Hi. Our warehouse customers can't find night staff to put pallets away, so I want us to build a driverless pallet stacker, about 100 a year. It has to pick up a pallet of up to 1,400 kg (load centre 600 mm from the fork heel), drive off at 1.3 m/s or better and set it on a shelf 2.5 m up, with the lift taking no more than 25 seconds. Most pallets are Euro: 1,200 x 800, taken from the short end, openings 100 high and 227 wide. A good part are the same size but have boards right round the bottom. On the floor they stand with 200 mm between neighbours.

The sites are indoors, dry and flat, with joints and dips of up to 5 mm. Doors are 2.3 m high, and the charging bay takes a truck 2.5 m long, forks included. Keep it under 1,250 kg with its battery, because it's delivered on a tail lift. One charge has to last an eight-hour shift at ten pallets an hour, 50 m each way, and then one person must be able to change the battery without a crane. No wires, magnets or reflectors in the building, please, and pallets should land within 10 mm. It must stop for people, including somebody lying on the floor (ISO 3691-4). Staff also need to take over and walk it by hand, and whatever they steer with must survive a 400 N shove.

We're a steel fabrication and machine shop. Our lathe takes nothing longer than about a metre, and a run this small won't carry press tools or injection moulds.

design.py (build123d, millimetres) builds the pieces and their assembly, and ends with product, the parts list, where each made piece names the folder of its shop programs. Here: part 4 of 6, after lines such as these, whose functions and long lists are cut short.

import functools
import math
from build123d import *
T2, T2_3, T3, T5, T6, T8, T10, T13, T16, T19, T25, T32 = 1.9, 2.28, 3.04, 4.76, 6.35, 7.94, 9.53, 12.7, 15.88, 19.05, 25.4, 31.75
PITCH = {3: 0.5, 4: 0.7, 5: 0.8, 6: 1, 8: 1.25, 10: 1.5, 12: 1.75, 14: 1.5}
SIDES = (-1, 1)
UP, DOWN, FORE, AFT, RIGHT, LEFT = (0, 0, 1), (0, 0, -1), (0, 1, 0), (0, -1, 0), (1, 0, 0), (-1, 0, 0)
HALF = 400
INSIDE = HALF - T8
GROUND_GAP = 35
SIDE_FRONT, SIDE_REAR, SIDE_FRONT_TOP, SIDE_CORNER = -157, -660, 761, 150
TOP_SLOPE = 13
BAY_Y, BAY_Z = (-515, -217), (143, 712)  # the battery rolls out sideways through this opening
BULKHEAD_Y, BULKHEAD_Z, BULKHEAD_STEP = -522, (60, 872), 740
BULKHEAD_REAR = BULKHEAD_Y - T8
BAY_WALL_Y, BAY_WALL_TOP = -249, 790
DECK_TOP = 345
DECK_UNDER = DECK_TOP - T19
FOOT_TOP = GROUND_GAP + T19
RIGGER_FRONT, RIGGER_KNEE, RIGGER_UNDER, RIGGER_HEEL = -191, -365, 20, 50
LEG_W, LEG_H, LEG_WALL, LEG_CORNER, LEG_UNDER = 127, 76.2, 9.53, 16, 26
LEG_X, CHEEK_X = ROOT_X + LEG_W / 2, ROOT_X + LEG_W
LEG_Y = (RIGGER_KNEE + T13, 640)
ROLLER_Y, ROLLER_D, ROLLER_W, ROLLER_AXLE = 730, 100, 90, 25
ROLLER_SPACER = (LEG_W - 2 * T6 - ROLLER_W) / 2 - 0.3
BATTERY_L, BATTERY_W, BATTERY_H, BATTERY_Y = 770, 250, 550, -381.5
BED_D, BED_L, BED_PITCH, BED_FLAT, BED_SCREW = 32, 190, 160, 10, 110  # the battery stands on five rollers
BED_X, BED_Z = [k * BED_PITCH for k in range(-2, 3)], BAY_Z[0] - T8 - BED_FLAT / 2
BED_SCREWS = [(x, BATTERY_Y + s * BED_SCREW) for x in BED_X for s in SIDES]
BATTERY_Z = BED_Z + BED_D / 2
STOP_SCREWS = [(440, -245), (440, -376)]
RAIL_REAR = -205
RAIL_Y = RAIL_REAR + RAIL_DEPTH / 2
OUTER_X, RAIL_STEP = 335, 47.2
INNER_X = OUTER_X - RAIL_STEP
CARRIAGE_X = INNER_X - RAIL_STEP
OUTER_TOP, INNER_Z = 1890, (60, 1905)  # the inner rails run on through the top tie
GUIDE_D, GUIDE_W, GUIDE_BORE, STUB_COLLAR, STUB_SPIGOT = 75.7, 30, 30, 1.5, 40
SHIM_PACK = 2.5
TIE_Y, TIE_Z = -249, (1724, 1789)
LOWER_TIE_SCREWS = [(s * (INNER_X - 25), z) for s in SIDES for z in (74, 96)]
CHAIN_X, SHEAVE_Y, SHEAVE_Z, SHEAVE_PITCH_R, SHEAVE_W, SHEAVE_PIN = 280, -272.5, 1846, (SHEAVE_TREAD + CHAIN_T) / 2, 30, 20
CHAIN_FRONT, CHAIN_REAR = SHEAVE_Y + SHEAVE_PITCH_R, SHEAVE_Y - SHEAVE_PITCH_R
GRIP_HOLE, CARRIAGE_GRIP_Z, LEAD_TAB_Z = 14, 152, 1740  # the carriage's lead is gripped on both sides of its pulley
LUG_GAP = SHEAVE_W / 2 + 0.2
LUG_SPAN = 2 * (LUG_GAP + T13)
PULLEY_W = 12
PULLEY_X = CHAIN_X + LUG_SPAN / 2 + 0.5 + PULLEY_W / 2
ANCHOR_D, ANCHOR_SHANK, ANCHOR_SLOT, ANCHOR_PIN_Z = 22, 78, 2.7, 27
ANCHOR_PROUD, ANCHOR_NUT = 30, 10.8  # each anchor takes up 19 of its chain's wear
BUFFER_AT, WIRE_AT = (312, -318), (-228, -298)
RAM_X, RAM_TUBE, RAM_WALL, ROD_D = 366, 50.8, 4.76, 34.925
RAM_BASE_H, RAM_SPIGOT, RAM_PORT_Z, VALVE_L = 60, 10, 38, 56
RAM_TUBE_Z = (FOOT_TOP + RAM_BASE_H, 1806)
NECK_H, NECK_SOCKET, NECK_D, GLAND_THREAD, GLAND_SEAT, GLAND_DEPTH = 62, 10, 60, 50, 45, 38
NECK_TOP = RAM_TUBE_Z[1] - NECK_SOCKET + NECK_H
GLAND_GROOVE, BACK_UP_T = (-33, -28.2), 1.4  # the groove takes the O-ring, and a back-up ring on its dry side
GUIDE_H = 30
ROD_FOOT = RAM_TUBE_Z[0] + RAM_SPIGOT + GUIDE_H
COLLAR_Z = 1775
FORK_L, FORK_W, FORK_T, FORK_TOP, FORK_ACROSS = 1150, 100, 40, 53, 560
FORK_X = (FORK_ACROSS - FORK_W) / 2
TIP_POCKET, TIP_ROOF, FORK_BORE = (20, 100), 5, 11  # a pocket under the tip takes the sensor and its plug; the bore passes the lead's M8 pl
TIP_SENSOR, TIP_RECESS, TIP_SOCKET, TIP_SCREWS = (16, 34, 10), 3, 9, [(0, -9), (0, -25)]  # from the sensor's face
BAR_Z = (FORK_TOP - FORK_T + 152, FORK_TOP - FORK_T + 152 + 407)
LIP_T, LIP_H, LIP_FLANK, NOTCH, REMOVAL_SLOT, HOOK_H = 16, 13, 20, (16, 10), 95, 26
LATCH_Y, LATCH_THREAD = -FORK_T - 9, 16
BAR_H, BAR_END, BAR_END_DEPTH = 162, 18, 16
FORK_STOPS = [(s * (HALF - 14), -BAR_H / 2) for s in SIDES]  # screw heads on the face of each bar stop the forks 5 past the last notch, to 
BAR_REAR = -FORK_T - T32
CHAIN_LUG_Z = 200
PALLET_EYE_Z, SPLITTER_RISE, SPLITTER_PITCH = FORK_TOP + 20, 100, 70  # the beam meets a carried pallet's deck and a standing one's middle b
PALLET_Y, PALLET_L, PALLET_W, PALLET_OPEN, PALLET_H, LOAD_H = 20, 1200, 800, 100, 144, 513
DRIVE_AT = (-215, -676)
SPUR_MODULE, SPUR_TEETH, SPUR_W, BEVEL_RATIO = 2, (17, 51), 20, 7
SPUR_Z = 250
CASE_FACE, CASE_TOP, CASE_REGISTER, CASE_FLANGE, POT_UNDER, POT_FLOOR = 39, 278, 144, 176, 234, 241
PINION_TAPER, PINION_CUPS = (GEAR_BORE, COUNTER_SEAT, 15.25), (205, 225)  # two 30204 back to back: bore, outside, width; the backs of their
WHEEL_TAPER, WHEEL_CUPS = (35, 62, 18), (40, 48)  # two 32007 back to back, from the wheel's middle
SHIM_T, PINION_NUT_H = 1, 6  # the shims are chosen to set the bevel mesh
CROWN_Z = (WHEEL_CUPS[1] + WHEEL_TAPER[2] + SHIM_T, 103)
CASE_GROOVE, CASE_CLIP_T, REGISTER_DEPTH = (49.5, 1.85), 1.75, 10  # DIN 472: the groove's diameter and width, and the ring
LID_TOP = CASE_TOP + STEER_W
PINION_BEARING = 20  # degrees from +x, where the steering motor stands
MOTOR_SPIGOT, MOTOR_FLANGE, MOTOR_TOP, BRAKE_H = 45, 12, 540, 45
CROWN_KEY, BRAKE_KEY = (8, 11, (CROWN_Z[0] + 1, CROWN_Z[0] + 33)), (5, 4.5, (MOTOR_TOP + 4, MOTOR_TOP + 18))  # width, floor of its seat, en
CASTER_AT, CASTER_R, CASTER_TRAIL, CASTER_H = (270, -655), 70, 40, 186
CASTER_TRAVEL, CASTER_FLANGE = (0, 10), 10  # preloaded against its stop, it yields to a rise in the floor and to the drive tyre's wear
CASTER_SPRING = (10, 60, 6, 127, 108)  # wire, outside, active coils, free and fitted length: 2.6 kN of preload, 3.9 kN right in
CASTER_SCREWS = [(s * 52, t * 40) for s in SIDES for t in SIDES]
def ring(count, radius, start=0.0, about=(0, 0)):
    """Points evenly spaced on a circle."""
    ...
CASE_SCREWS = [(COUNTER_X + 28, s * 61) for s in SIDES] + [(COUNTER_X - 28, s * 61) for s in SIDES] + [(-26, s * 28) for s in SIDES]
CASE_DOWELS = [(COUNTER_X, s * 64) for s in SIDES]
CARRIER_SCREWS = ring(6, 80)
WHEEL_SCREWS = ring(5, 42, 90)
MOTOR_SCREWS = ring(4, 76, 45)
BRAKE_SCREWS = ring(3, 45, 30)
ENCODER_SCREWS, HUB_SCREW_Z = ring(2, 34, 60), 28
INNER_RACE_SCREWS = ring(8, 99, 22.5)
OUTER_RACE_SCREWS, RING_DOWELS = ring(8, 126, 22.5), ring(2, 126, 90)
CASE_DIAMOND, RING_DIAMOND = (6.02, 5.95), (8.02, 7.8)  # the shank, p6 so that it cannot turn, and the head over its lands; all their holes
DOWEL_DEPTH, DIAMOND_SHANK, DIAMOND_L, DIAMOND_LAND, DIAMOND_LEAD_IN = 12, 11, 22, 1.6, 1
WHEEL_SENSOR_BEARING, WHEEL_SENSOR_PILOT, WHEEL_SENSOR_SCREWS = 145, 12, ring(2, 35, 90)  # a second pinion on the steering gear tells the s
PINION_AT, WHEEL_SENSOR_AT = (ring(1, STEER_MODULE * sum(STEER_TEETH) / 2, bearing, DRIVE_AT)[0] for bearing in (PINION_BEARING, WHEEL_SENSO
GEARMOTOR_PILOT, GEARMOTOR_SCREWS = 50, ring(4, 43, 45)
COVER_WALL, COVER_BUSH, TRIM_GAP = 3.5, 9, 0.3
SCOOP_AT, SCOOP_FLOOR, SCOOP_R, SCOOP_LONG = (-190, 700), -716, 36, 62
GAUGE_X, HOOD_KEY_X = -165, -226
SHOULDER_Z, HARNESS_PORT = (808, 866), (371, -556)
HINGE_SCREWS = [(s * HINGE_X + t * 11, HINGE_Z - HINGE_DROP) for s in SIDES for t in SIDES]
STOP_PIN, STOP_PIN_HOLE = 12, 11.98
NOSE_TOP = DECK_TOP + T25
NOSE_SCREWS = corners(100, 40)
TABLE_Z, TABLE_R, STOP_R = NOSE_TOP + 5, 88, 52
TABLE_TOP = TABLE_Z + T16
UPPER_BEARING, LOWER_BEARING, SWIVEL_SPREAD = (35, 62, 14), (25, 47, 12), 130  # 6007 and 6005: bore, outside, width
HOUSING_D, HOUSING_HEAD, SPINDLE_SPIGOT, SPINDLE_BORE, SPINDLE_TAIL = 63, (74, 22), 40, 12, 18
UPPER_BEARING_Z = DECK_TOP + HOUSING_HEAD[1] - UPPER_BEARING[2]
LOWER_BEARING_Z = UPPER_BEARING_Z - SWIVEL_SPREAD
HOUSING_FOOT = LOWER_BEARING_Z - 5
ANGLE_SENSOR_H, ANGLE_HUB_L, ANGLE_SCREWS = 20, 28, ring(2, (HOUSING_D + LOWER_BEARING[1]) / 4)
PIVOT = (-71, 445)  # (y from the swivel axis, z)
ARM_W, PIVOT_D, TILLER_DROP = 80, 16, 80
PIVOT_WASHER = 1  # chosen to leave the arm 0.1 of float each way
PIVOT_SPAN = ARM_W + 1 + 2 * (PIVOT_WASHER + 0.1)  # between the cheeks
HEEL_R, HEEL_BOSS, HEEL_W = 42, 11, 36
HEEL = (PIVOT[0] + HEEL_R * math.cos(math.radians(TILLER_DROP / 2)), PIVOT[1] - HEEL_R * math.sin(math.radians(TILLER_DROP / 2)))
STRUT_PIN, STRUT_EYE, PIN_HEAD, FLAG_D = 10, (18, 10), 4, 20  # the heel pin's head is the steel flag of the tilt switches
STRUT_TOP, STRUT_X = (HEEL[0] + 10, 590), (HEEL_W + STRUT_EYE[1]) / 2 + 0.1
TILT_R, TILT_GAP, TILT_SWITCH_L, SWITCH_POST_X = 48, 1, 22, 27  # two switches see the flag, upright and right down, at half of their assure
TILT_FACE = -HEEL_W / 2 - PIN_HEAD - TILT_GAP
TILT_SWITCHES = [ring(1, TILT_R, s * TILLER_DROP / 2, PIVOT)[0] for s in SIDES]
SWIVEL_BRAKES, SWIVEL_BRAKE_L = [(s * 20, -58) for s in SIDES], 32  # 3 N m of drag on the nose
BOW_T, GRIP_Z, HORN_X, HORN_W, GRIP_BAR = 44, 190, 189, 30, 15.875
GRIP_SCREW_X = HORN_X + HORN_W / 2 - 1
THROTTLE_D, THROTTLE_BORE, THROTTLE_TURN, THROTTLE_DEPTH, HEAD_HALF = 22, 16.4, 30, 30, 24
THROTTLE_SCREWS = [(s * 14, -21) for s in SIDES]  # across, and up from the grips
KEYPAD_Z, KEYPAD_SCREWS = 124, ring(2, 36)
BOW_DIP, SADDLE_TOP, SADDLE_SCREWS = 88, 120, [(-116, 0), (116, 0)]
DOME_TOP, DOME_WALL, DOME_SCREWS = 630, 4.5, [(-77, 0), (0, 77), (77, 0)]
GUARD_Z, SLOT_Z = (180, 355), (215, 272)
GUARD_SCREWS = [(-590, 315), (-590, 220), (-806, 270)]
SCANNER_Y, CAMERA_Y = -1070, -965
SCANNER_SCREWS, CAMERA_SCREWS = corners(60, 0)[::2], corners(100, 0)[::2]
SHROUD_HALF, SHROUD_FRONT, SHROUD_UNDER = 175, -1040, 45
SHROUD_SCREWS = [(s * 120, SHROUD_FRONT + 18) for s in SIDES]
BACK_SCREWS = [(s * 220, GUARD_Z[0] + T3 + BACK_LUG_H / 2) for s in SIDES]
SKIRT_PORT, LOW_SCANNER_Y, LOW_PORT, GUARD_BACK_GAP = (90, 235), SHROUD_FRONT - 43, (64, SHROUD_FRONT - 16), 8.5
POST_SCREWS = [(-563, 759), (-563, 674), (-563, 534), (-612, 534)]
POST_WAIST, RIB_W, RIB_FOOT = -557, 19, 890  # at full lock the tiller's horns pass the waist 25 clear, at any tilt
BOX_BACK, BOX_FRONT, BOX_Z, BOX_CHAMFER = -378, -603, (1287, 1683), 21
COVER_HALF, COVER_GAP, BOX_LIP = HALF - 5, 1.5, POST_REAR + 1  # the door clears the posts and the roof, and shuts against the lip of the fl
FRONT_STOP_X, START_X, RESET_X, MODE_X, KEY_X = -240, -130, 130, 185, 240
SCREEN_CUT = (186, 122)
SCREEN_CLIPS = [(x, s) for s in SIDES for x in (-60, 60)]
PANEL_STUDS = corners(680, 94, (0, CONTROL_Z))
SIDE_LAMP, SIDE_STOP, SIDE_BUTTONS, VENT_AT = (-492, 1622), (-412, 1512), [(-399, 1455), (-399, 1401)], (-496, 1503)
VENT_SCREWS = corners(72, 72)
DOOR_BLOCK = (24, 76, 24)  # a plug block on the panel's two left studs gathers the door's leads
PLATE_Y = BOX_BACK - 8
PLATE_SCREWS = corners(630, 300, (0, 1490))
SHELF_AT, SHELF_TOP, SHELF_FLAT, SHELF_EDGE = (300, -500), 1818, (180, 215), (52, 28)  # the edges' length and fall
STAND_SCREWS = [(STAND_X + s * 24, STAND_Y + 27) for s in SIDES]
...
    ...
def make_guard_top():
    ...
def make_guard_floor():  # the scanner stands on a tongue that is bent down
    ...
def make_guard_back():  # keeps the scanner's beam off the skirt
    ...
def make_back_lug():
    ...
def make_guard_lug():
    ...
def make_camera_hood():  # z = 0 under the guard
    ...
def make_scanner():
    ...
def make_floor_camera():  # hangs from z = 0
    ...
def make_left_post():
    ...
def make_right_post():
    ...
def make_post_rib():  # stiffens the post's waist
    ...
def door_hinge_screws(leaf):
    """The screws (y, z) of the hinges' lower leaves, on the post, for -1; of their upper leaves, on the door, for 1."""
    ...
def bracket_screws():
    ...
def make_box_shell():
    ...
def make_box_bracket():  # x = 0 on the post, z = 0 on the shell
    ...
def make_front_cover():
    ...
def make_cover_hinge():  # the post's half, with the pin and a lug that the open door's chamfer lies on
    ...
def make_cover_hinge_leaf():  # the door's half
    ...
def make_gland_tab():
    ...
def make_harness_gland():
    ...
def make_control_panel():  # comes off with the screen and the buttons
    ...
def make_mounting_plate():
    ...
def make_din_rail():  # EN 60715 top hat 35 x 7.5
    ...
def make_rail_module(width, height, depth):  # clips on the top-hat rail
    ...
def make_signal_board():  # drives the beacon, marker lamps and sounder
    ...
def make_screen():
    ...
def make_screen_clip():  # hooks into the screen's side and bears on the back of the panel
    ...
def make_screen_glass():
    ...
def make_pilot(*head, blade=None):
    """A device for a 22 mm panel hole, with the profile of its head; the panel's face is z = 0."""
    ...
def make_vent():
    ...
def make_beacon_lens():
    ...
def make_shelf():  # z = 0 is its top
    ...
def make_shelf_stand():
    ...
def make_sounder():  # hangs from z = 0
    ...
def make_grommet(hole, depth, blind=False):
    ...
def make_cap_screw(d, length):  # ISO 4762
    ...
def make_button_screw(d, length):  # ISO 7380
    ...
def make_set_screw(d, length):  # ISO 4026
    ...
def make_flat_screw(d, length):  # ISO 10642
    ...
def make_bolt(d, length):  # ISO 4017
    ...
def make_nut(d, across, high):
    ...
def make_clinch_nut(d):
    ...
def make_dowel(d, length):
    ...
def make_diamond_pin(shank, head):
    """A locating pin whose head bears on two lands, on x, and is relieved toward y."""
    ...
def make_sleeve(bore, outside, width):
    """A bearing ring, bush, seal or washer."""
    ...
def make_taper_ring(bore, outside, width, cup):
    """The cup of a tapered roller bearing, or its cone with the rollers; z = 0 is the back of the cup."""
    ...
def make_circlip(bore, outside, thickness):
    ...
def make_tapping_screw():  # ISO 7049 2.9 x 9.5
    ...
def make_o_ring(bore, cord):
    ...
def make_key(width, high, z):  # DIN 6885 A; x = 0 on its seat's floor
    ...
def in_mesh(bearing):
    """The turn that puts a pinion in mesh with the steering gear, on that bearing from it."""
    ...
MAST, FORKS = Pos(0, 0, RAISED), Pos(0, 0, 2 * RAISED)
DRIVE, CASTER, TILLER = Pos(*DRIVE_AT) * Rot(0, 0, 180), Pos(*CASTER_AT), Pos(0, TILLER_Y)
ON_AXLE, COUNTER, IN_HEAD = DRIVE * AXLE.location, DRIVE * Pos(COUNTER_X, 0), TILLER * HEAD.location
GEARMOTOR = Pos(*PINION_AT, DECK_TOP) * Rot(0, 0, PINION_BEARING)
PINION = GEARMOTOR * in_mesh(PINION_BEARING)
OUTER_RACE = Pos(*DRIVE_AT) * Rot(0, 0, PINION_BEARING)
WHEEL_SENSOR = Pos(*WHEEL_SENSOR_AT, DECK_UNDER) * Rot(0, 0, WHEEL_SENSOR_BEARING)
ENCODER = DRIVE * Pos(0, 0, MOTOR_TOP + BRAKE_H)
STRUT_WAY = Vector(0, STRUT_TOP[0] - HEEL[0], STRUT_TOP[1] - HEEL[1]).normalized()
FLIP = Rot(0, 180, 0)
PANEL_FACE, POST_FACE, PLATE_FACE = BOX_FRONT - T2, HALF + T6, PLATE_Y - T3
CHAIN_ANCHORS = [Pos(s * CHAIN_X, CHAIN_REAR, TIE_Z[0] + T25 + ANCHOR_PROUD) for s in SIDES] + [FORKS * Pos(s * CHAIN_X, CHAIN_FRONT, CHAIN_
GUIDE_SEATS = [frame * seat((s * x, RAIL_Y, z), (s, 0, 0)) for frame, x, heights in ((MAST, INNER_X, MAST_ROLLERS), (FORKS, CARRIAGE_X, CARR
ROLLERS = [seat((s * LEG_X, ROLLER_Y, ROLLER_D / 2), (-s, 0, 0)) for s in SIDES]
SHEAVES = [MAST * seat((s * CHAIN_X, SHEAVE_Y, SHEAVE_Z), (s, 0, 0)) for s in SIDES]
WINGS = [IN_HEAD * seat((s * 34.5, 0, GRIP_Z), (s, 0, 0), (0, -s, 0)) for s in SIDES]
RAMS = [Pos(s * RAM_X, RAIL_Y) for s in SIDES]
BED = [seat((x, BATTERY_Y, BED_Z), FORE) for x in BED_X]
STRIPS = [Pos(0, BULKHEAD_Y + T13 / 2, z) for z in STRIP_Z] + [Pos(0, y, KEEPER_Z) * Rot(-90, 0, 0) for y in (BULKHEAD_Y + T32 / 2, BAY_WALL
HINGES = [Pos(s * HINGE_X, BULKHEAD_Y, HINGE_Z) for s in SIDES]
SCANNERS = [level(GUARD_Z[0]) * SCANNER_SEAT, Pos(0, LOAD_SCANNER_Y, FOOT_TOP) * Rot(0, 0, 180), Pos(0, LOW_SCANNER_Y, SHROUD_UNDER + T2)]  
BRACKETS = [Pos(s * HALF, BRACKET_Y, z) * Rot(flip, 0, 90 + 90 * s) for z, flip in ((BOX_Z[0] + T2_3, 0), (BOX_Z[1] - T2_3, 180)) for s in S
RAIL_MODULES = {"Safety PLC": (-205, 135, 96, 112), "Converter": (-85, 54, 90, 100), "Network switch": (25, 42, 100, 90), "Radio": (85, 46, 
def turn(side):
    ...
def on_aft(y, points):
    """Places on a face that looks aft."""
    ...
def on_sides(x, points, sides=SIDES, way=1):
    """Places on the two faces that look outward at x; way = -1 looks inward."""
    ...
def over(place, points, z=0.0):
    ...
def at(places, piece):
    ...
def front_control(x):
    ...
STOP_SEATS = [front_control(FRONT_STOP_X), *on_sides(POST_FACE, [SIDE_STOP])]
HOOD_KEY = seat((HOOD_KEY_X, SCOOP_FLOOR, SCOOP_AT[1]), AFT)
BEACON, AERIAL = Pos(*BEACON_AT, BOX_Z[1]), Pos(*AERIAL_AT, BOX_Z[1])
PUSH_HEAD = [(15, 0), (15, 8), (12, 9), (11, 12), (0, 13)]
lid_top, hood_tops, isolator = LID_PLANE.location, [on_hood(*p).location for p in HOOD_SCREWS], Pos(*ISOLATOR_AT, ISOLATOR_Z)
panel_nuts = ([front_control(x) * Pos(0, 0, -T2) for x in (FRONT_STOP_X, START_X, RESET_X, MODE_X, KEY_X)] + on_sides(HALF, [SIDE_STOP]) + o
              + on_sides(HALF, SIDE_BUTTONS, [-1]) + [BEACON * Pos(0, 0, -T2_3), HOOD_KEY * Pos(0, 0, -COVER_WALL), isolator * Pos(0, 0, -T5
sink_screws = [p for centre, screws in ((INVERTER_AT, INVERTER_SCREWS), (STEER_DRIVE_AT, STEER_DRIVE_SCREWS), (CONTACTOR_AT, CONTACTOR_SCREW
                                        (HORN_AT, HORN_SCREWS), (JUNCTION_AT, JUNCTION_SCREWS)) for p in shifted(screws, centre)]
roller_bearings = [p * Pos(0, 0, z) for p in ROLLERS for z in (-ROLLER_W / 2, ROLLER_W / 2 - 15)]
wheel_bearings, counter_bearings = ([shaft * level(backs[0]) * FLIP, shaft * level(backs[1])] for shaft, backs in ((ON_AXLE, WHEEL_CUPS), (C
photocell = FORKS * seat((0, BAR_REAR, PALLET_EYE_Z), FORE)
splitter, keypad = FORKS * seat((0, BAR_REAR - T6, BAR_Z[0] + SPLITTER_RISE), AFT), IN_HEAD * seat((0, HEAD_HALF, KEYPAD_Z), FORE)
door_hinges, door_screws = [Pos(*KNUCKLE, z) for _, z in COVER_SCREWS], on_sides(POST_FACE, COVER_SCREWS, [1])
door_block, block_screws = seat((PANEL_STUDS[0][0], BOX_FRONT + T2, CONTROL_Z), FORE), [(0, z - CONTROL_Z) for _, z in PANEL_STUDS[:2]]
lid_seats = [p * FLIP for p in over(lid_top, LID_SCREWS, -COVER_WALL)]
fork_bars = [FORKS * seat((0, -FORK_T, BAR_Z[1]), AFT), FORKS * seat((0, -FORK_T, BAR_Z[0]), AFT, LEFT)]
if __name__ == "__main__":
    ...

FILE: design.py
    tips = [FORKS * Pos(s * FORK_X, FORK_L - TIP_RECESS, FORK_TOP - TIP_ROOF) for s in SIDES]
    shoulder_ports = [Pos(s * HARNESS_PORT[0], HARNESS_PORT[1], SHOULDER_Z[0] + T3) for s in SIDES]
    skirt_port, back_seats = skirt_port_plane().location, [skirt_plane(*point).location for point in BACK_SCREWS]
    tee, plug, pack = Pos(*TEE_AT, BAY_Z[0] - T8) * FLIP, seat((PLUG_AT[0], BULKHEAD_Y, PLUG_AT[1]), FORE), seat((PACK_AT[0], BULKHEAD_REAR, PACK_AT[1]), AFT)
    height_encoder, angle_sensor = seat((WIRE_AT[0] + 22, TIE_Y - T16, sum(TIE_Z) / 2), AFT), TILLER * seat((0, 0, HOUSING_FOOT), DOWN)
    angle_hub, strut_pins = angle_sensor * Rot(0, 0, -90), [TILLER * seat((HEEL_W / 2, *p), RIGHT) for p in (STRUT_TOP, HEEL)]
    camera, vents, pivot = Pos(0, CAMERA_Y, GUARD_Z[0]) * FLIP, on_sides(POST_FACE, [VENT_AT]), TILLER * seat((0, *PIVOT), RIGHT)
    module = lambda name: seat((RAIL_MODULES[name][0], PLATE_FACE, DIN_Z), AFT) * make_rail_module(*RAIL_MODULES[name][1:])
    sink = lambda centre: seat((centre[0], SINK_Y, centre[1]), AFT)

    assembly = Compound(children=[
        *at([lengthwise(INSIDE, T8, s) for s in SIDES], make_side_plate()),  # Side plate
        crosswise(BULKHEAD_Y) * make_bulkhead(),  # Bulkhead-1
        level(BAY_Z[0] - T8) * make_battery_floor(),  # Battery floor-1
        crosswise(BAY_WALL_Y) * make_bay_wall(),  # Bay wall-1
        Pos() * make_skirt(),  # Skirt-1
        level(DECK_UNDER) * make_deck(),  # Deck-1
        *at(STRIPS, make_battery_guide()),  # Battery guide
        *at([Pos(0, HARNESS_PORT[1]) * turn(s) for s in SIDES], make_shoulder_plate()),  # Shoulder plate
        *at([crosswise(RAIL_REAR, T13, s) for s in SIDES], make_front_post()),  # Front post
        level(GROUND_GAP) * make_mast_foot(),  # Mast foot-1
        *at([lengthwise(HALF, T25, s) for s in SIDES], make_leg_root()),  # Leg root
        *at([lengthwise(CHEEK_X, T10, s) for s in SIDES], make_outrigger_cheek()),  # Outrigger cheek
        *at([crosswise(BULKHEAD_Y, T8, s) for s in SIDES], make_gusset()),  # Gusset
        *at([level(BAY_Z[0] - T8, T8, s) for s in SIDES], make_outrigger_top()),  # Outrigger top
        *at([crosswise(LEG_Y[0], T13, s) for s in SIDES], make_outrigger_rib()),  # Outrigger rib
        *at([crosswise(RIGGER_FRONT, T13, s) for s in SIDES], make_outrigger_front()),  # Outrigger front
        *at([seat((s * LEG_X, LEG_Y[0], LEG_UNDER + LEG_H / 2), FORE) for s in SIDES], make_leg()),  # Leg
        *at([Pos(s * LEG_X, ROLLER_Y, LEG_UNDER) for s in SIDES], make_leg_nose()),  # Leg nose
        *at([level(GUARD_SCREWS[2][1] - T16 / 2, T16, s) for s in SIDES], make_guard_lug()),  # Guard lug
        *at([p * Pos(0, 0, -COVER_WALL) for p in hood_tops], make_hood_post()),  # Hood post
        *at(ROLLERS, make_load_roller()),  # Load roller
        *at(roller_bearings, make_sleeve(34.2, 52, 15)),  # Roller bearing outer
        *at(roller_bearings, make_sleeve(25, 33.6, 15)),  # Roller bearing inner
        *at([p * Pos(0, 0, z) for p in ROLLERS for z in (-ROLLER_W / 2 - ROLLER_SPACER, ROLLER_W / 2)], make_roller_spacer()),  # Roller spacer
        *at([p * Pos(0, 0, -LEG_W / 2) for p in ROLLERS], make_roller_axle()),  # Roller axle
        *at([p * Pos(0, 0, LEG_W / 2 + 0.25) for p in ROLLERS], make_circlip(23.9, 31, 1.2)),  # Axle circlip
        *at([p * level(-BED_L / 2) for p in BED], make_sleeve(BED_FLAT + 0.1, BED_D, BED_L)),  # Bed roller
        *at(BED, make_bed_axle()),  # Bed axle
        *at([p * FLIP for p in over(Pos(), BED_SCREWS, BED_Z - BED_FLAT / 2)], make_cap_screw(6, 16)),  # Bed screw
        Pos(0, BATTERY_Y, BATTERY_Z) * make_battery(),  # Battery-1
        *at([level(BAY_Z[0], T13, s) for s in SIDES], make_battery_stop()),  # Battery stop
        *at([Pos(s * x, y, BAY_Z[0] + T13) for s in SIDES for x, y in STOP_SCREWS], make_button_screw(8, 20)),  # Battery stop screw

        *at([Pos(s * OUTER_X, RAIL_Y, FOOT_TOP) * turn(s) for s in SIDES], make_outer_rail()),  # Outer rail
        *at([lengthwise(OUTER_X - T13, T13, s) for s in SIDES], make_tie_arm()),  # Tie arm
        crosswise(TIE_Y) * make_tie_bar(),  # Tie bar-1
        seat((0, TIE_Y, TIE_Z[1]), AFT) * make_lifting_eye(),  # Lifting eye-1
        *at([Pos(s * CHAIN_X, CHAIN_REAR, TIE_Z[0]) for s in SIDES], make_anchor_lug()),  # Anchor lug
        Pos(PULLEY_X, CHAIN_REAR, LEAD_TAB_Z) * make_lead_tab(),  # Lead tab-1
        *at([FORKS * seat((CARRIAGE_X - T19, CHAIN_FRONT, CARRIAGE_GRIP_Z), LEFT), Pos(PULLEY_X, CHAIN_REAR, LEAD_TAB_Z + T13)], make_cable_grip()),  # Cable grip
        *at([Pos(s * RAM_X, RAIL_Y, COLLAR_Z) * turn(s) for s in SIDES], make_ram_collar()),  # Ram collar
        *at([Pos(0, 0, FOOT_TOP + SIDE_FRONT_TOP - 6) * FLIP, Pos()], make_ram_guard()),  # Ram guard
        MAST * Pos(-INNER_X, RAIL_Y, INNER_Z[0]) * turn(-1) * make_left_inner_rail(),  # Left inner rail-1
        MAST * Pos(INNER_X, RAIL_Y, INNER_Z[0]) * make_right_inner_rail(),  # Right inner rail-1
        MAST * level(INNER_Z[1]) * make_top_tie(),  # Top tie-1
        MAST * crosswise(RAIL_REAR) * make_lower_tie(),  # Lower tie-1
        *at([MAST * p for p in on_aft(RAIL_REAR - T13, LOWER_TIE_SCREWS)], make_bolt(10, 25)),  # Lower tie bolt
        *at(GUIDE_SEATS, make_roller_stub()),  # Roller stub
        *at([p * level(STUB_COLLAR) for p in GUIDE_SEATS], make_sleeve(GUIDE_BORE + 0.1, 42, SHIM_PACK)),  # Roller shim
        *at([p * level(STUB_COLLAR + SHIM_PACK) for p in GUIDE_SEATS], make_guide_roller()),  # Guide roller
        *at([p * Pos(0, 0, z) for p in [MAST * seat((s * CHAIN_X, SHEAVE_Y, SHEAVE_Z), RIGHT) for s in SIDES] for z in (-LUG_SPAN / 2, LUG_GAP)], make_sheave_lug()),  # Sheave lug
        *at(SHEAVES, make_sheave()),  # Sheave
        *at([p * Pos(0, 0, 0.5 - SHEAVE_W / 2) for p in SHEAVES], make_sleeve(28.4, 42, SHEAVE_W - 1)),  # Sheave bearing outer
        *at([p * Pos(0, 0, -SHEAVE_W / 2) for p in SHEAVES], make_sleeve(SHEAVE_PIN, 28, SHEAVE_W)),  # Sheave bearing inner
        SHEAVES[0] * Pos(0, 0, -LUG_SPAN / 2) * make_sheave_pin(),  # Sheave pin-1
        SHEAVES[1] * Pos(0, 0, -LUG_SPAN / 2) * make_pulley_pin(),  # Pulley pin-1
        *at([p * Pos(0, 0, LUG_SPAN / 2 + 0.25 + more) for p, more in zip(SHEAVES, (0, PULLEY_W + 0.8))], make_circlip(19, 23.4, 1.2)),  # Sheave circlip
        SHEAVES[1] * Pos(0, 0, PULLEY_X - CHAIN_X) * make_cable_pulley(),  # Cable pulley-1
        MAST * level(INNER_Z[1]) * make_pulley_guard(),  # Pulley guard-1
        MAST * Pos(*BUFFER_AT, INNER_Z[1] + T25) * make_buffer(),  # Buffer-1
        *at(CHAIN_ANCHORS, make_chain_anchor()),  # Chain anchor
        *at([p * Pos(0, 0, ANCHOR_PIN_Z) for p in CHAIN_ANCHORS], make_chain_end()),  # Chain end
        *at([p * seat((-ANCHOR_D / 2, 0, ANCHOR_PIN_Z), RIGHT) for p in CHAIN_ANCHORS], make_pin(6, ANCHOR_D, 9, 5.7)),  # Chain pin
        *at([p * seat((ANCHOR_D / 2 + 0.25, 0, ANCHOR_PIN_Z), RIGHT) for p in CHAIN_ANCHORS], make_circlip(5.7, 9, 0.7)),  # Chain circlip
        *at([p * level(z - ANCHOR_PROUD) for z in (-T25 - ANCHOR_NUT, -T25 - 2 * ANCHOR_NUT, 0) for p in CHAIN_ANCHORS], make_nut(12, 18, ANCHOR_NUT)),  # Anchor nut
        height_encoder * make_height_encoder(),  # Height encoder-1
        *at(over(height_encoder, ring(2, 36), 5), make_cap_screw(5, 16)),  # Height encoder screw
        MAST * seat((*WIRE_AT, INNER_Z[1]), DOWN) * make_wire_eye(),  # Wire eye-1

        *at([p * level(FOOT_TOP) for p in RAMS], make_ram_base()),  # Ram base
        *at([p * level(RAM_TUBE_Z[0]) for p in RAMS], make_ram_tube()),  # Ram tube
        *at([p * level(NECK_TOP - NECK_H) for p in RAMS], make_ram_neck()),  # Ram neck
        *at([p * level(NECK_TOP) for p in RAMS], make_gland()),  # Gland
        *at([p * level(NECK_TOP - 15) for p in RAMS], make_sleeve(ROD_D - 0.9, ROD_D + 6.1, 7)),  # Rod seal
        *at([p * level(NECK_TOP + 4) for p in RAMS], make_sleeve(ROD_D - 0.7, ROD_D + 6.1, 5)),  # Wiper
        *at([p * level(NECK_TOP - 31.3) for p in RAMS], make_o_ring(41, 2.5)),  # Gland O-ring
        *at([p * level(NECK_TOP + GLAND_GROOVE[1] - BACK_UP_T) for p in RAMS], make_back_up_ring()),  # Back-up ring
        *at([p * seat((0, -NECK_D / 2, NECK_TOP - NECK_H + NECK_SOCKET + 8), AFT) for p in RAMS], make_taper_plug()),  # Bleed screw
        *at([MAST * p * level(ROD_FOOT) for p in RAMS], make_ram_rod()),  # Ram rod
        *at([MAST * p * level(ROD_FOOT) for p in RAMS], make_stop_tube()),  # Stop tube
        *at([MAST * p * level(ROD_FOOT - GUIDE_H) for p in RAMS], make_rod_guide()),  # Rod guide
        *at([MAST * p * level(ROD_FOOT - 8) * FLIP for p in RAMS], make_cap_screw(12, 30)),  # Guide screw
        *at([MAST * p * level(INNER_Z[1] + T25) for p in RAMS], make_flat_screw(12, 45)),  # Rod screw
        *at([p * level(GROUND_GAP) * FLIP for p in RAMS], make_bolt(10, 30)),  # Ram foot bolt
        *at([p * seat((0, 0.15 - RAM_TUBE / 2, FOOT_TOP + RAM_PORT_Z), AFT) for p in RAMS], make_burst_valve()),  # Burst valve
        tee * make_tee(),  # Tee-1
        *at(over(tee, TEE_SCREWS, 48), make_cap_screw(6, 55)),  # Tee screw

        *at([FORKS * lengthwise(CARRIAGE_X - T19, T19, s) for s in SIDES], make_carriage_plate()),  # Carriage plate
        *at([FORKS * Pos(s * CHAIN_X, CHAIN_FRONT, CHAIN_LUG_Z) * turn(s) for s in SIDES], make_chain_lug()),  # Chain lug
        fork_bars[0] * make_upper_fork_bar(),  # Upper fork bar-1
        fork_bars[1] * make_lower_fork_bar(),  # Lower fork bar-1
        *at([p * FLIP for bar in fork_bars for p in over(bar, FORK_STOPS)], make_cap_screw(12, 20)),  # Fork stop screw
        *at([FORKS * lengthwise(FORK_X - FORK_W / 2, FORK_W, s) for s in SIDES], make_fork()),  # Fork
        *at([FORKS * Pos(s * FORK_X, LATCH_Y, BAR_Z[1] + HOOK_H) for s in SIDES], make_fork_latch()),  # Fork latch
        *at(tips, make_tip_sensor()),  # Tip sensor
        *at([p * FLIP for tip in tips for p in over(tip, TIP_SCREWS, 3.5 - TIP_SENSOR[2])], make_cap_screw(3, 10)),  # Tip sensor screw
        FORKS * crosswise(BAR_REAR) * make_sensor_tab(),  # Sensor tab-1

        splitter * make_unit((84, 30), (56, 30, 22), ring(2, SPLITTER_PITCH / 2), screw=4),  # Sensor splitter-1
        *at(over(splitter, ring(2, SPLITTER_PITCH / 2), 4), make_cap_screw(4, 8)),  # Splitter screw
        *at([FORKS * p for p in on_sides(HALF, [(-FORK_T - T32 / 2, z) for z in (BAR_Z[0] + BAR_H - BAR_END, BAR_Z[1] - BAR_H + BAR_END)])], make_bolt(10, 12)),  # Bar end bolt
        photocell * make_photocell(),  # Photocell-1
        *at(over(photocell, ring(2, 22), 4), make_cap_screw(4, 10)),  # Photocell screw
        FORKS * Pos(0, PALLET_Y, FORK_TOP - PALLET_OPEN) * make_pallet(),  # Pallet-1
        FORKS * Pos(0, PALLET_Y, FORK_TOP - PALLET_OPEN + PALLET_H) * make_carton(),  # Carton-1

        DRIVE * make_gear_case(),  # Gear case-1
        ON_AXLE * make_bearing_carrier(),  # Bearing carrier-1
        *at([p * FLIP for p in over(ON_AXLE, CARRIER_SCREWS, CASE_FACE - 8)], make_cap_screw(8, 20)),  # Carrier screw
        *at(wheel_bearings, make_taper_ring(*WHEEL_TAPER, True)),  # Wheel bearing cup
        *at(wheel_bearings, make_taper_ring(*WHEEL_TAPER, False)),  # Wheel bearing cone
        ON_AXLE * level(WHEEL_CUPS[0]) * make_wheel_spacer(),  # Wheel spacer-1
        ON_AXLE * level(CROWN_Z[0] - SHIM_T) * make_sleeve(35.05, 45, SHIM_T),  # Crown shim-1
        ON_AXLE * level(13) * make_sleeve(42, 62, 7),  # Shaft seal-1
        ON_AXLE * make_wheel_shaft(),  # Wheel shaft-1
        *at([ON_AXLE * turn(s) * Pos(CROWN_KEY[1], 0) for s in SIDES], make_key(CROWN_KEY[0], 7, CROWN_KEY[2])),  # Crown key
        ON_AXLE * make_crown_wheel(),  # Crown wheel-1
        ON_AXLE * level(CROWN_Z[1]) * make_end_washer(),  # End washer-1
        ON_AXLE * level(CROWN_Z[1] + T6) * make_bolt(10, 20),  # End bolt-1
        ON_AXLE * make_drive_wheel(),  # Drive wheel-1
        *at([p * FLIP for p in over(ON_AXLE, WHEEL_SCREWS, -16)], make_bolt(10, 20)),  # Wheel bolt
        COUNTER * make_bevel_pinion(),  # Bevel pinion-1
        *at(counter_bearings, make_taper_ring(*PINION_TAPER, True)),  # Pinion bearing outer
        *at(counter_bearings, make_taper_ring(*PINION_TAPER, False)),  # Pinion bearing inner
        *at([COUNTER * level(z) for z in (PINION_CUPS[0], PINION_CUPS[1] - CASE_CLIP_T)], make_circlip(39, CASE_GROOVE[0], CASE_CLIP_T)),  # Case circlip
        COUNTER * level(PINION_CUPS[0] - PINION_TAPER[2] - SHIM_T) * make_sleeve(20.05, 28, SHIM_T),  # Pinion shim-1
        COUNTER * level(PINION_CUPS[0]) * make_pinion_spacer(),  # Pinion spacer-1
        COUNTER * Pos(6.5, 0) * make_key(6, 6, (SPUR_Z - 4, SPUR_Z + SPUR_W - 2)),  # Spur key-1
        COUNTER * level(SPUR_Z) * make_spur_wheel(),  # Spur wheel-1
        COUNTER * level(SPUR_Z + SPUR_W) * make_pinion_nut(),  # Pinion nut-1
        PINION * level(CASE_TOP + 2 - DECK_TOP - 1.2) * make_circlip(19, 23.4, 1.2),  # Gear circlip-1
        DRIVE * level(CASE_TOP) * make_steering_gear(),  # Steering gear-1
        DRIVE * Pos(*CASE_DOWELS[0], CASE_TOP - 10) * make_dowel(6, 24),  # Case dowel-1
        DRIVE * Pos(*CASE_DOWELS[1], CASE_TOP - DOWEL_DEPTH) * make_diamond_pin(*CASE_DIAMOND),  # Case diamond pin-1
        *at(over(DRIVE, CASE_SCREWS, LID_TOP), make_flat_screw(8, 35)),  # Case screw
        DRIVE * level(LID_TOP) * make_inner_race(),  # Ball ring inner-1
        GEARMOTOR * Pos(-math.dist(PINION_AT, DRIVE_AT), 0, LID_TOP - DECK_TOP) * make_outer_race(),  # Ball ring outer-1
        *at(over(DRIVE, INNER_RACE_SCREWS, LID_TOP + 24), make_cap_screw(8, 35)),  # Inner race screw
        *at(over(Pos(*DRIVE_AT), spun(OUTER_RACE_SCREWS, PINION_BEARING), DECK_TOP), make_cap_screw(8, 35)),  # Outer race screw
        OUTER_RACE * Pos(*RING_DOWELS[0], DECK_UNDER - DOWEL_DEPTH) * make_dowel(8, 24),  # Ring dowel-1
        OUTER_RACE * Pos(*RING_DOWELS[1], DECK_UNDER - DOWEL_DEPTH) * make_diamond_pin(*RING_DIAMOND),  # Ring diamond pin-1
        DRIVE * make_motor_stator(),  # Motor stator-1
        DRIVE * make_motor_rotor(),  # Motor rotor-1
        *at(over(DRIVE, MOTOR_SCREWS, LID_TOP + MOTOR_FLANGE), make_cap_screw(8, 22)),  # Motor screw
        DRIVE * Pos(4, 0) * make_key(5, 5, (SPUR_Z + 1, SPUR_Z + SPUR_W - 1)),  # Motor key-1
        DRIVE * level(SPUR_Z - 1) * make_motor_pinion(),  # Motor pinion-1
        DRIVE * level(SPUR_Z - 2) * make_circlip(13.4, 18, 1),  # Motor circlip-1
        DRIVE * level(MOTOR_TOP) * make_brake_body(),  # Brake body-1
        DRIVE * level(MOTOR_TOP) * make_brake_disc(),  # Brake disc-1
        DRIVE * Pos(BRAKE_KEY[1], 0) * make_key(BRAKE_KEY[0], 5, BRAKE_KEY[2]),  # Brake key-1
        *at(over(ENCODER, BRAKE_SCREWS), make_cap_screw(5, 55)),  # Brake screw
        ENCODER * Rot(0, 0, 60) * make_encoder_body(),  # Encoder body-1
        ENCODER * make_encoder_hub(15, HUB_SCREW_Z + 4),  # Encoder hub-1
        *at([ENCODER * seat((7.5 + 5, 0, HUB_SCREW_Z), RIGHT), angle_hub * seat((SPINDLE_TAIL / 2 + 4.99, 0, ANGLE_HUB_L - 4), RIGHT)], make_set_screw(4, 5)),  # Hub screw
        *at(over(ENCODER, ENCODER_SCREWS, 3) + [p * FLIP for p in over(WHEEL_SENSOR, WHEEL_SENSOR_SCREWS, -3)], make_cap_screw(4, 10)),  # Encoder screw
        GEARMOTOR * make_gearmotor_case(),  # Steering motor-1
        PINION * make_gearmotor_shaft(),  # Steering shaft-1
        *at(over(GEARMOTOR, GEARMOTOR_SCREWS, 10), make_cap_screw(6, 25)),  # Steering motor screw
        PINION * Pos(6.5, 0) * make_key(6, 6, (CASE_TOP + 4 - DECK_TOP, LID_TOP - 2 - DECK_TOP)),  # Steering key-1
        PINION * level(CASE_TOP + 2 - DECK_TOP) * make_steering_pinion(),  # Steering pinion-1
        WHEEL_SENSOR * make_wheel_sensor_body(),  # Wheel angle sensor-1
        WHEEL_SENSOR * in_mesh(WHEEL_SENSOR_BEARING) * make_wheel_sensor_pinion(),  # Wheel angle pinion-1
        CASTER * make_caster_plate(),  # Caster plate-1
        CASTER * make_caster_stem(),  # Caster stem-1
        CASTER * level(DECK_UNDER - CASTER_SPRING[4]) * make_caster_spring(),  # Caster spring-1
        CASTER * make_caster_fork(),  # Caster fork-1
        CASTER * seat((0, CASTER_TRAIL, CASTER_R), RIGHT) * make_caster_wheel(),  # Caster wheel-1
        *at([p * FLIP for p in over(CASTER, CASTER_SCREWS, DECK_UNDER - CASTER_FLANGE)], make_cap_screw(10, 30)),  # Caster screw

        crosswise(BULKHEAD_REAR) * make_heat_sink_plate(),  # Heat sink plate-1
        *at(on_aft(SINK_Y, SINK_SCREWS), make_cap_screw(6, 14)),  # Sink plate screw
        sink(INVERTER_AT) * make_unit((180, 110), (144, 110, 56), INVERTER_SCREWS, [(x, -36) for x in (-52, -26, 0, 26, 52)]),  # Traction inverter-1
        sink(STEER_DRIVE_AT) * make_unit((110, 76), (80, 76, 42), STEER_DRIVE_SCREWS, [(-20, -22), (20, -22)]),  # Steering controller-1
        sink(CONTACTOR_AT) * make_unit((50, 80), (50, 50, 52), CONTACTOR_SCREWS, [(-14, 0), (14, 0)]),  # Main contactor-1
        sink(FUSE_AT) * make_unit((102, 32), (72, 32, 30), FUSE_SCREWS, [(-24, 0), (24, 0)]),  # Fuse holder-1
        sink(HORN_AT) * make_horn(),  # Horn-1
        sink(JUNCTION_AT) * make_unit((126, 40), (96, 40, 32), JUNCTION_SCREWS),  # Harness junction-1
        *at(on_aft(SINK_Y - 4, sink_screws), make_cap_screw(5, 10)),  # Unit screw
        plug * make_battery_socket(),  # Battery socket-1
        plug * make_battery_plug(),  # Battery plug-1
        *at(over(plug, PLUG_SCREWS, PLUG_T), make_cap_screw(6, 40)),  # Plug screw
        pack * make_power_pack(),  # Power pack-1
        pack * Pos(*SLACK_PORT, PACK_DEPTH) * make_slack_chain_switch(),  # Slack chain switch-1
        *at([p * FLIP for p in on_aft(BULKHEAD_Y, shifted(PACK_SCREWS, PACK_AT))], make_bolt(10, 20)),  # Pack bolt
        Pos() * make_hood(),  # Hood-1
        Pos() * make_battery_lid(),  # Battery lid-1
        *at(HINGES, make_hinge_base()),  # Lid hinge base
        *at([p * Rot(-TOP_SLOPE, 0, 0) for p in HINGES], make_hinge_leaf()),  # Lid hinge leaf
        *at(on_aft(BULKHEAD_REAR, HINGE_SCREWS), make_button_screw(5, 12)),  # Hinge screw
        *at(hood_tops + lid_seats, make_cover_bush()),  # Cover bush
        *at([p * level(1.2) for p in hood_tops], make_button_screw(6, 16)),  # Cover screw
        *at([p * level(1.2) for p in lid_seats], make_button_screw(6, 10)),  # Lid screw
        seat((GAUGE_X, SCOOP_FLOOR, SCOOP_AT[1]), AFT) * make_gauge(),  # Battery gauge-1
        seat((GAUGE_X, SCOOP_FLOOR + COVER_WALL, SCOOP_AT[1]), FORE) * make_nut(50, 56, 7),  # Gauge nut-1
        isolator * make_isolator_bracket(),  # Isolator bracket-1
        isolator * make_isolator(),  # Isolator-1

        TILLER * level(DECK_TOP) * make_nose(),  # Nose-1
        *at([p * FLIP for p in over(TILLER, NOSE_SCREWS, DECK_UNDER)], make_cap_screw(8, 30)),  # Nose screw
        TILLER * Pos(0, STOP_R, DECK_TOP) * make_dowel(STOP_PIN, 36),  # Swivel stop-1
        TILLER * make_swivel_housing(),  # Swivel housing-1
        TILLER * level(UPPER_BEARING_Z) * make_sleeve(45.1, *UPPER_BEARING[1:]),  # Tiller bearing outer-1
        TILLER * level(UPPER_BEARING_Z) * make_sleeve(UPPER_BEARING[0], 44.5, UPPER_BEARING[2]),  # Tiller bearing inner-1
        TILLER * level(LOWER_BEARING_Z) * make_sleeve(32.6, *LOWER_BEARING[1:]),  # Lower bearing outer-1
        TILLER * level(LOWER_BEARING_Z) * make_sleeve(LOWER_BEARING[0], 32, LOWER_BEARING[2]),  # Lower bearing inner-1
        TILLER * make_spindle(),  # Spindle-1
        TILLER * level(LOWER_BEARING_Z - 1.3) * make_circlip(23.9, 31, 1.2),  # Spindle circlip-1
        angle_sensor * make_angle_sensor(),  # Angle sensor body-1
        angle_hub * make_encoder_hub(SPINDLE_TAIL, ANGLE_HUB_L),  # Angle sensor hub-1
        *at(over(angle_sensor, ANGLE_SCREWS, 3), make_cap_screw(3, 8)),  # Angle sensor screw
        TILLER * level(TABLE_Z) * make_turntable(),  # Turntable-1
        *at([TILLER * lengthwise(PIVOT_SPAN / 2, T6, s) for s in SIDES], make_pivot_cheek()),  # Pivot cheek
        TILLER * lengthwise(HEEL_W / 2 - T13, T13, -1) * make_stop_post(),  # Stop post-1
        TILLER * lengthwise(HEEL_W / 2 - T13, T13, 1) * make_strut_post(),  # Strut post-1
        TILLER * lengthwise(SWITCH_POST_X, T6, -1) * make_switch_post(),  # Switch post-1
        *at([TILLER * seat((TILT_FACE, *p), RIGHT) for p in TILT_SWITCHES], make_tilt_switch()),  # Tilt switch
        *at([TILLER * seat((-SWITCH_POST_X - T6, *p), LEFT, UP) for p in TILT_SWITCHES], make_nut(8, 13, 4)),  # Tilt switch nut
        *at(over(TILLER, SWIVEL_BRAKES, NOSE_TOP), make_swivel_brake()),  # Swivel brake
        *at(over(TILLER, SWIVEL_BRAKES, TABLE_TOP), make_nut(12, 18, 6)),  # Swivel brake nut
        TILLER * make_tiller_arm(),  # Tiller arm-1
        *at([pivot * level(z) for z in (-ARM_W / 2, ARM_W / 2 - 20)], make_sleeve(PIVOT_D + 0.02, PIVOT_D + 2, 20)),  # Pivot bush
        *at([pivot * level(z) for z in (0.05 - PIVOT_SPAN / 2, PIVOT_SPAN / 2 - 0.05 - PIVOT_WASHER)], make_sleeve(PIVOT_D + 0.2, 30, PIVOT_WASHER)),  # Pivot washer
        pivot * level(-PIVOT_SPAN / 2 - T6) * make_pivot_pin(),  # Pivot pin-1
        pivot * level(PIVOT_SPAN / 2 + 0.25 + T6) * make_circlip(15.2, 20, 1),  # Pivot circlip-1
        TILLER * seat((STRUT_X, *STRUT_TOP), tuple(-STRUT_WAY)) * make_strut_tube(),  # Strut tube-1
        TILLER * seat((STRUT_X, *HEEL), tuple(STRUT_WAY)) * make_strut_rod(),  # Strut rod-1
        strut_pins[0] * level(-T13) * make_strut_pin(),  # Strut pin-1
        strut_pins[1] * level(-HEEL_W) * make_heel_pin(),  # Heel pin-1
        *at([p * level(STRUT_EYE[1] + 0.25) for p in strut_pins], make_circlip(9.6, 14, 1)),  # Strut circlip
        TILLER * make_foot_cover(),  # Foot cover-1
        *at([p * FLIP for p in over(TILLER, DOME_SCREWS, TABLE_Z)], make_cap_screw(4, 25)),  # Foot cover screw
        IN_HEAD * make_tiller_bow(),  # Tiller bow-1
        *at([TILLER * p.location for p in arm_screw_seats()], make_button_screw(5, 20)),  # Bow screw
        IN_HEAD * make_head_housing(),  # Head housing-1
        *at(over(IN_HEAD, SADDLE_SCREWS, SADDLE_TOP), make_button_screw(5, 30)),  # Housing screw
        IN_HEAD * seat((0, 0, GRIP_Z), RIGHT) * make_grip_bar(),  # Grip bar-1
        *at(WINGS, make_thumb_wing()),  # Thumb wing
        *at([p * seat((0, -THROTTLE_D / 2 - 20, 6), AFT) for p in WINGS], make_set_screw(5, 20)),  # Wing screw
        *at([IN_HEAD * p for p in on_sides(71, [(0, GRIP_Z)])], make_grip()),  # Grip
        *at([IN_HEAD * seat((s * GRIP_SCREW_X, GRIP_BAR / 2 + 12, GRIP_Z), FORE) for s in SIDES], make_set_screw(6, 12)),  # Grip screw
        IN_HEAD * level(GRIP_Z) * make_belly_switch(),  # Belly switch-1
        IN_HEAD * seat((0, 0, GRIP_Z), RIGHT) * make_throttle_shaft(),  # Throttle shaft-1
        *at([IN_HEAD * seat((x, HEAD_HALF, GRIP_Z + z), FORE) for x, z in THROTTLE_SCREWS], make_button_screw(4, 12)),  # Throttle screw
        keypad * make_keypad(),  # Keypad-1
        *at(over(keypad, KEYPAD_SCREWS, 3), make_tapping_screw()),  # Keypad screw

        Pos() * make_guard(),  # Guard-1
        Pos() * make_guard_band(),  # Guard band-1
        level(GUARD_Z[1] - T3) * make_guard_top(),  # Guard top-1
        level(GUARD_Z[0]) * make_guard_floor(),  # Guard floor-1
        Pos() * make_guard_back(),  # Guard back-1
        *at([p * level(GUARD_BACK_GAP) for p in back_seats], make_back_lug()),  # Back lug
        *at([p * level(GUARD_BACK_GAP - T3) * FLIP for p in back_seats], make_button_screw(6, 10)),  # Back screw
        *at(on_sides(HALF + T3, GUARD_SCREWS), make_button_screw(8, 12)),  # Guard screw
        *at(SCANNERS, make_scanner()),  # Scanner
        *at([p * FLIP for p in over(SCANNERS[1], SCANNER_SCREWS, -T19)], make_cap_screw(5, 25)),  # Load scanner screw
        camera * make_floor_camera(),  # Floor camera-1
        Pos(0, SHROUD_FRONT, GUARD_Z[0]) * make_camera_hood(),  # Camera hood-1
        *at([p * FLIP for p in over(SCANNERS[0], SCANNER_SCREWS, -T3)] + over(camera, CAMERA_SCREWS, 4), make_cap_screw(5, 10)),  # Sensor screw
        *at([p * FLIP for p in over(Pos(), SHROUD_SCREWS, GUARD_Z[0] - T2)], make_cap_screw(5, 8)),  # Shroud screw
        *at(over(Pos(), shifted(CAMERA_SCREWS, (0, CAMERA_Y)) + SHROUD_SCREWS, GUARD_Z[0] + T3), make_clinch_nut(5)),  # Floor nut
        *at([p * FLIP for p in over(SCANNERS[2], SCANNER_SCREWS, -T2)], make_cap_screw(5, 10)),  # Low scanner screw

        lengthwise(HALF, T6, -1) * make_left_post(),  # Left post-1
        lengthwise(HALF, T6, 1) * make_right_post(),  # Right post-1
        *at([crosswise(POST_WAIST + T6, T6, s) for s in SIDES], make_post_rib()),  # Post rib
        *at(on_sides(POST_FACE, POST_SCREWS), make_button_screw(8, 16)),  # Post screw
        Pos() * make_box_shell(),  # Box shell-1
        *at(BRACKETS, make_box_bracket()),  # Box bracket
        *at(on_sides(HALF - T3, bracket_screws(), way=-1), make_cap_screw(6, 10)),  # Bracket screw
        Pos() * make_front_cover(),  # Front cover-1
        *at(door_screws, make_button_screw(5, 16)),  # Front cover screw
        *at(door_hinges, make_cover_hinge()),  # Cover hinge
        *at(door_hinges, make_cover_hinge_leaf()),  # Cover hinge leaf
        *at(on_sides(POST_FACE, door_hinge_screws(-1), [-1]), make_flat_screw(4, 10)),  # Cover hinge screw
        *at(on_sides(COVER_HALF - T2, door_hinge_screws(1), [-1], -1), make_button_screw(4, 6)),  # Cover leaf screw
        Pos(*FLOOR_PORT, GLAND_TAB_Z) * make_gland_tab(),  # Gland tab-1
        Pos(*FLOOR_PORT, GLAND_TAB_Z) * FLIP * make_harness_gland(),  # Harness gland-1
        Pos() * make_control_panel(),  # Control panel-1
        *at([p * FLIP for p in on_aft(PANEL_FACE, PANEL_STUDS)], make_dowel(4, 12)),  # Panel stud

        door_block * make_unit((DOOR_BLOCK[0], 110), DOOR_BLOCK, block_screws, screw=4),  # Door plug block-1
        *at([p * FLIP for p in on_aft(BOX_FRONT + T2 + 4, PANEL_STUDS[:2]) + on_aft(BOX_FRONT + T2, PANEL_STUDS[2:])], make_nut(4, 7, 3.2)),  # Stud nut
        front_control(0) * make_screen(),  # Touchscreen-1
        front_control(0) * make_screen_glass(),  # Touchscreen glass-1
        *at([front_control(0) * Pos(x, s * SCREEN_CUT[1] / 2, -T2) * turn(s) for x, s in SCREEN_CLIPS], make_screen_clip()),  # Screen clip
        *at(STOP_SEATS, make_sleeve(22.3, 60, 1)),  # Stop collar
        *at([p * level(1) for p in STOP_SEATS], make_pilot((15, 0), (15, 10), (11, 12), (11, 24), (20, 26), (20, 38, 6), (0, 41))),  # Stop button
        front_control(START_X) * make_pilot(*PUSH_HEAD),  # Start button-1
        *at([front_control(RESET_X), *on_sides(POST_FACE, SIDE_BUTTONS[:1], [-1])], make_pilot(*PUSH_HEAD)),  # Reset button
        on_sides(POST_FACE, SIDE_BUTTONS[1:], [-1])[0] * make_pilot(*PUSH_HEAD),  # Release button-1
        front_control(MODE_X) * make_pilot((15, 0), (15, 9), (0, 9), blade=(7, 26)),  # Mode switch-1
        *at([front_control(KEY_X), HOOD_KEY], make_pilot((15, 0), (14, 10), (0, 10), blade=(2, 28))),  # Key switch
        *at(on_sides(POST_FACE, [SIDE_LAMP]), make_pilot((29, 0), (29, 5), (25, 16, 14), (0, 20))),  # Marker lamp
        BEACON * make_pilot((20, 0), (20, 38), (34, 48), (34, 58), (0, 58)),  # Beacon base-1
        BEACON * make_beacon_lens(),  # Beacon lens-1
        AERIAL * make_pilot((26, 0), (25, 22, 10), (0, 24)),  # Aerial-1
        *at([p * FLIP for p in panel_nuts], make_nut(22, 27, 5)),  # Panel nut
        *at(vents, make_vent()),  # Vent
        *at([p for vent in vents for p in over(vent, VENT_SCREWS, 4)], make_button_screw(4, 10)),  # Vent screw
        *at(on_aft(BOX_BACK, PLATE_SCREWS), make_sleeve(5, 7.1, 8)),  # Plate standoff
        crosswise(PLATE_Y) * make_mounting_plate(),  # Mounting plate-1
        *at(on_aft(PLATE_FACE, PLATE_SCREWS), make_cap_screw(5, 10)),  # Plate screw
        on_aft(PLATE_FACE, [COMPUTER_AT])[0] * make_unit((230, 130), (196, 130, 62), COMPUTER_SCREWS, screw=4),  # Computer-1
        on_aft(PLATE_FACE, [(0, DIN_Z)])[0] * make_din_rail(),  # DIN rail-1
        *at(on_aft(PLATE_FACE - 4, shifted(COMPUTER_SCREWS, COMPUTER_AT)), make_cap_screw(4, 10)),  # Computer screw
        *at([p * FLIP for p in on_aft(PLATE_Y, PLATE_NUTS)], make_clinch_nut(4)),  # Plate nut
        *at(on_aft(PLATE_FACE - 1, [(x, DIN_Z) for x in DIN_SCREWS]), make_button_screw(4, 6)),  # Rail screw
        module("Safety PLC"),  # Safety PLC-1
        module("Converter"),  # Converter-1
        module("Network switch"),  # Network switch-1
        module("Radio"),  # Radio-1
        module("Terminal row"),  # Terminal row-1
        *at(on_aft(PLATE_Y, shifted(BOARD_SCREWS, BOARD_AT)), make_sleeve(3, 4.2, 10)),  # Board standoff
        on_aft(PLATE_Y - 10, [BOARD_AT])[0] * make_signal_board(),  # Signal board-1
        *at(on_aft(PLATE_Y - 11.6, shifted(BOARD_SCREWS, BOARD_AT)), make_cap_screw(3, 8)),  # Board screw
        Pos() * make_shelf_stand(),  # Shelf stand-1
        Pos(*SHELF_AT, SHELF_TOP) * make_shelf(),  # Sensor shelf-1
        *at([Pos(*p, BOX_Z[1] - T2_3) * FLIP for p in STAND_SCREWS] + [Pos(*p, SHELF_TOP) for p in STAND_SCREWS], make_button_screw(5, 8)),  # Stand screw
        *at(over(Pos(), STAND_SCREWS, BOX_Z[1] + T3) + [p * FLIP for p in over(Pos(), STAND_SCREWS, SHELF_TOP - T2 - T3)], make_clinch_nut(5)),  # Stand nut
        Pos(*SOUNDER_AT, SHELF_TOP - T2) * FLIP * make_sounder(),  # Sounder-1
        *at([Pos(*p, SHELF_TOP) for p in SOUNDER_SCREWS], make_button_screw(4, 8)),  # Sounder screw
        *at([Pos(*p, BOX_Z[1]) for p in ROOF_PORTS] + [Pos(*FLOOR_PORT, BOX_Z[0]) * FLIP] + [shoulder_ports[0], Pos(*LOW_PORT, GUARD_Z[0] + T3)], make_grommet(22, 6)),  # Grommet
        shoulder_ports[1] * make_grommet(22, 6, blind=True),  # Blind grommet-1
        *at(on_aft(BULKHEAD_REAR, BULKHEAD_PORTS) + over(Pos(), DECK_PORTS, DECK_TOP) + [skirt_port * level(-T8) * FLIP, skirt_port * level(GUARD_BACK_GAP)], make_grommet(PORT, T8)),  # Port grommet
        on_aft(BULKHEAD_REAR, [BATTERY_PORT])[0] * make_grommet(BATTERY_PORT_D, T8),  # Battery grommet-1
    ])

    # ------------------------------------------------------------ the product
    RED, BLACK, GREY, ZINC = "#d8381c paint", "#1c1d20 paint", "#33363b paint", "zinc steel"
    S355, S235, DC01, C45, CASE_STEEL = "structural steel S355", "mild steel S235", "steel DC01", "steel C45", "case-hardening steel 16MnCr5"

    def made(material, finish, *names):
        return {name: {"folder": name.lower().replace(" ", "_"), "material": material, "finish": finish} for name in names}

    def standard(size, *names, **more):
        return {name: {"bought": size, **more} for name in names}

    def unit(name, kind, finish, material, grams, **more):
        return {name: {"bought": kind, "finish": finish, "material": material, "grams": grams, **more}}

    def thread(d, start, end, male=False, pitch=None):
        return {"male": male, "d": d, "pitch": pitch or PITCH[d], "from": list(start), "to": list(end)}

    def threads(d, points, start, end):
        return [thread(d, (*p, start), (*p, end)) for p in points]
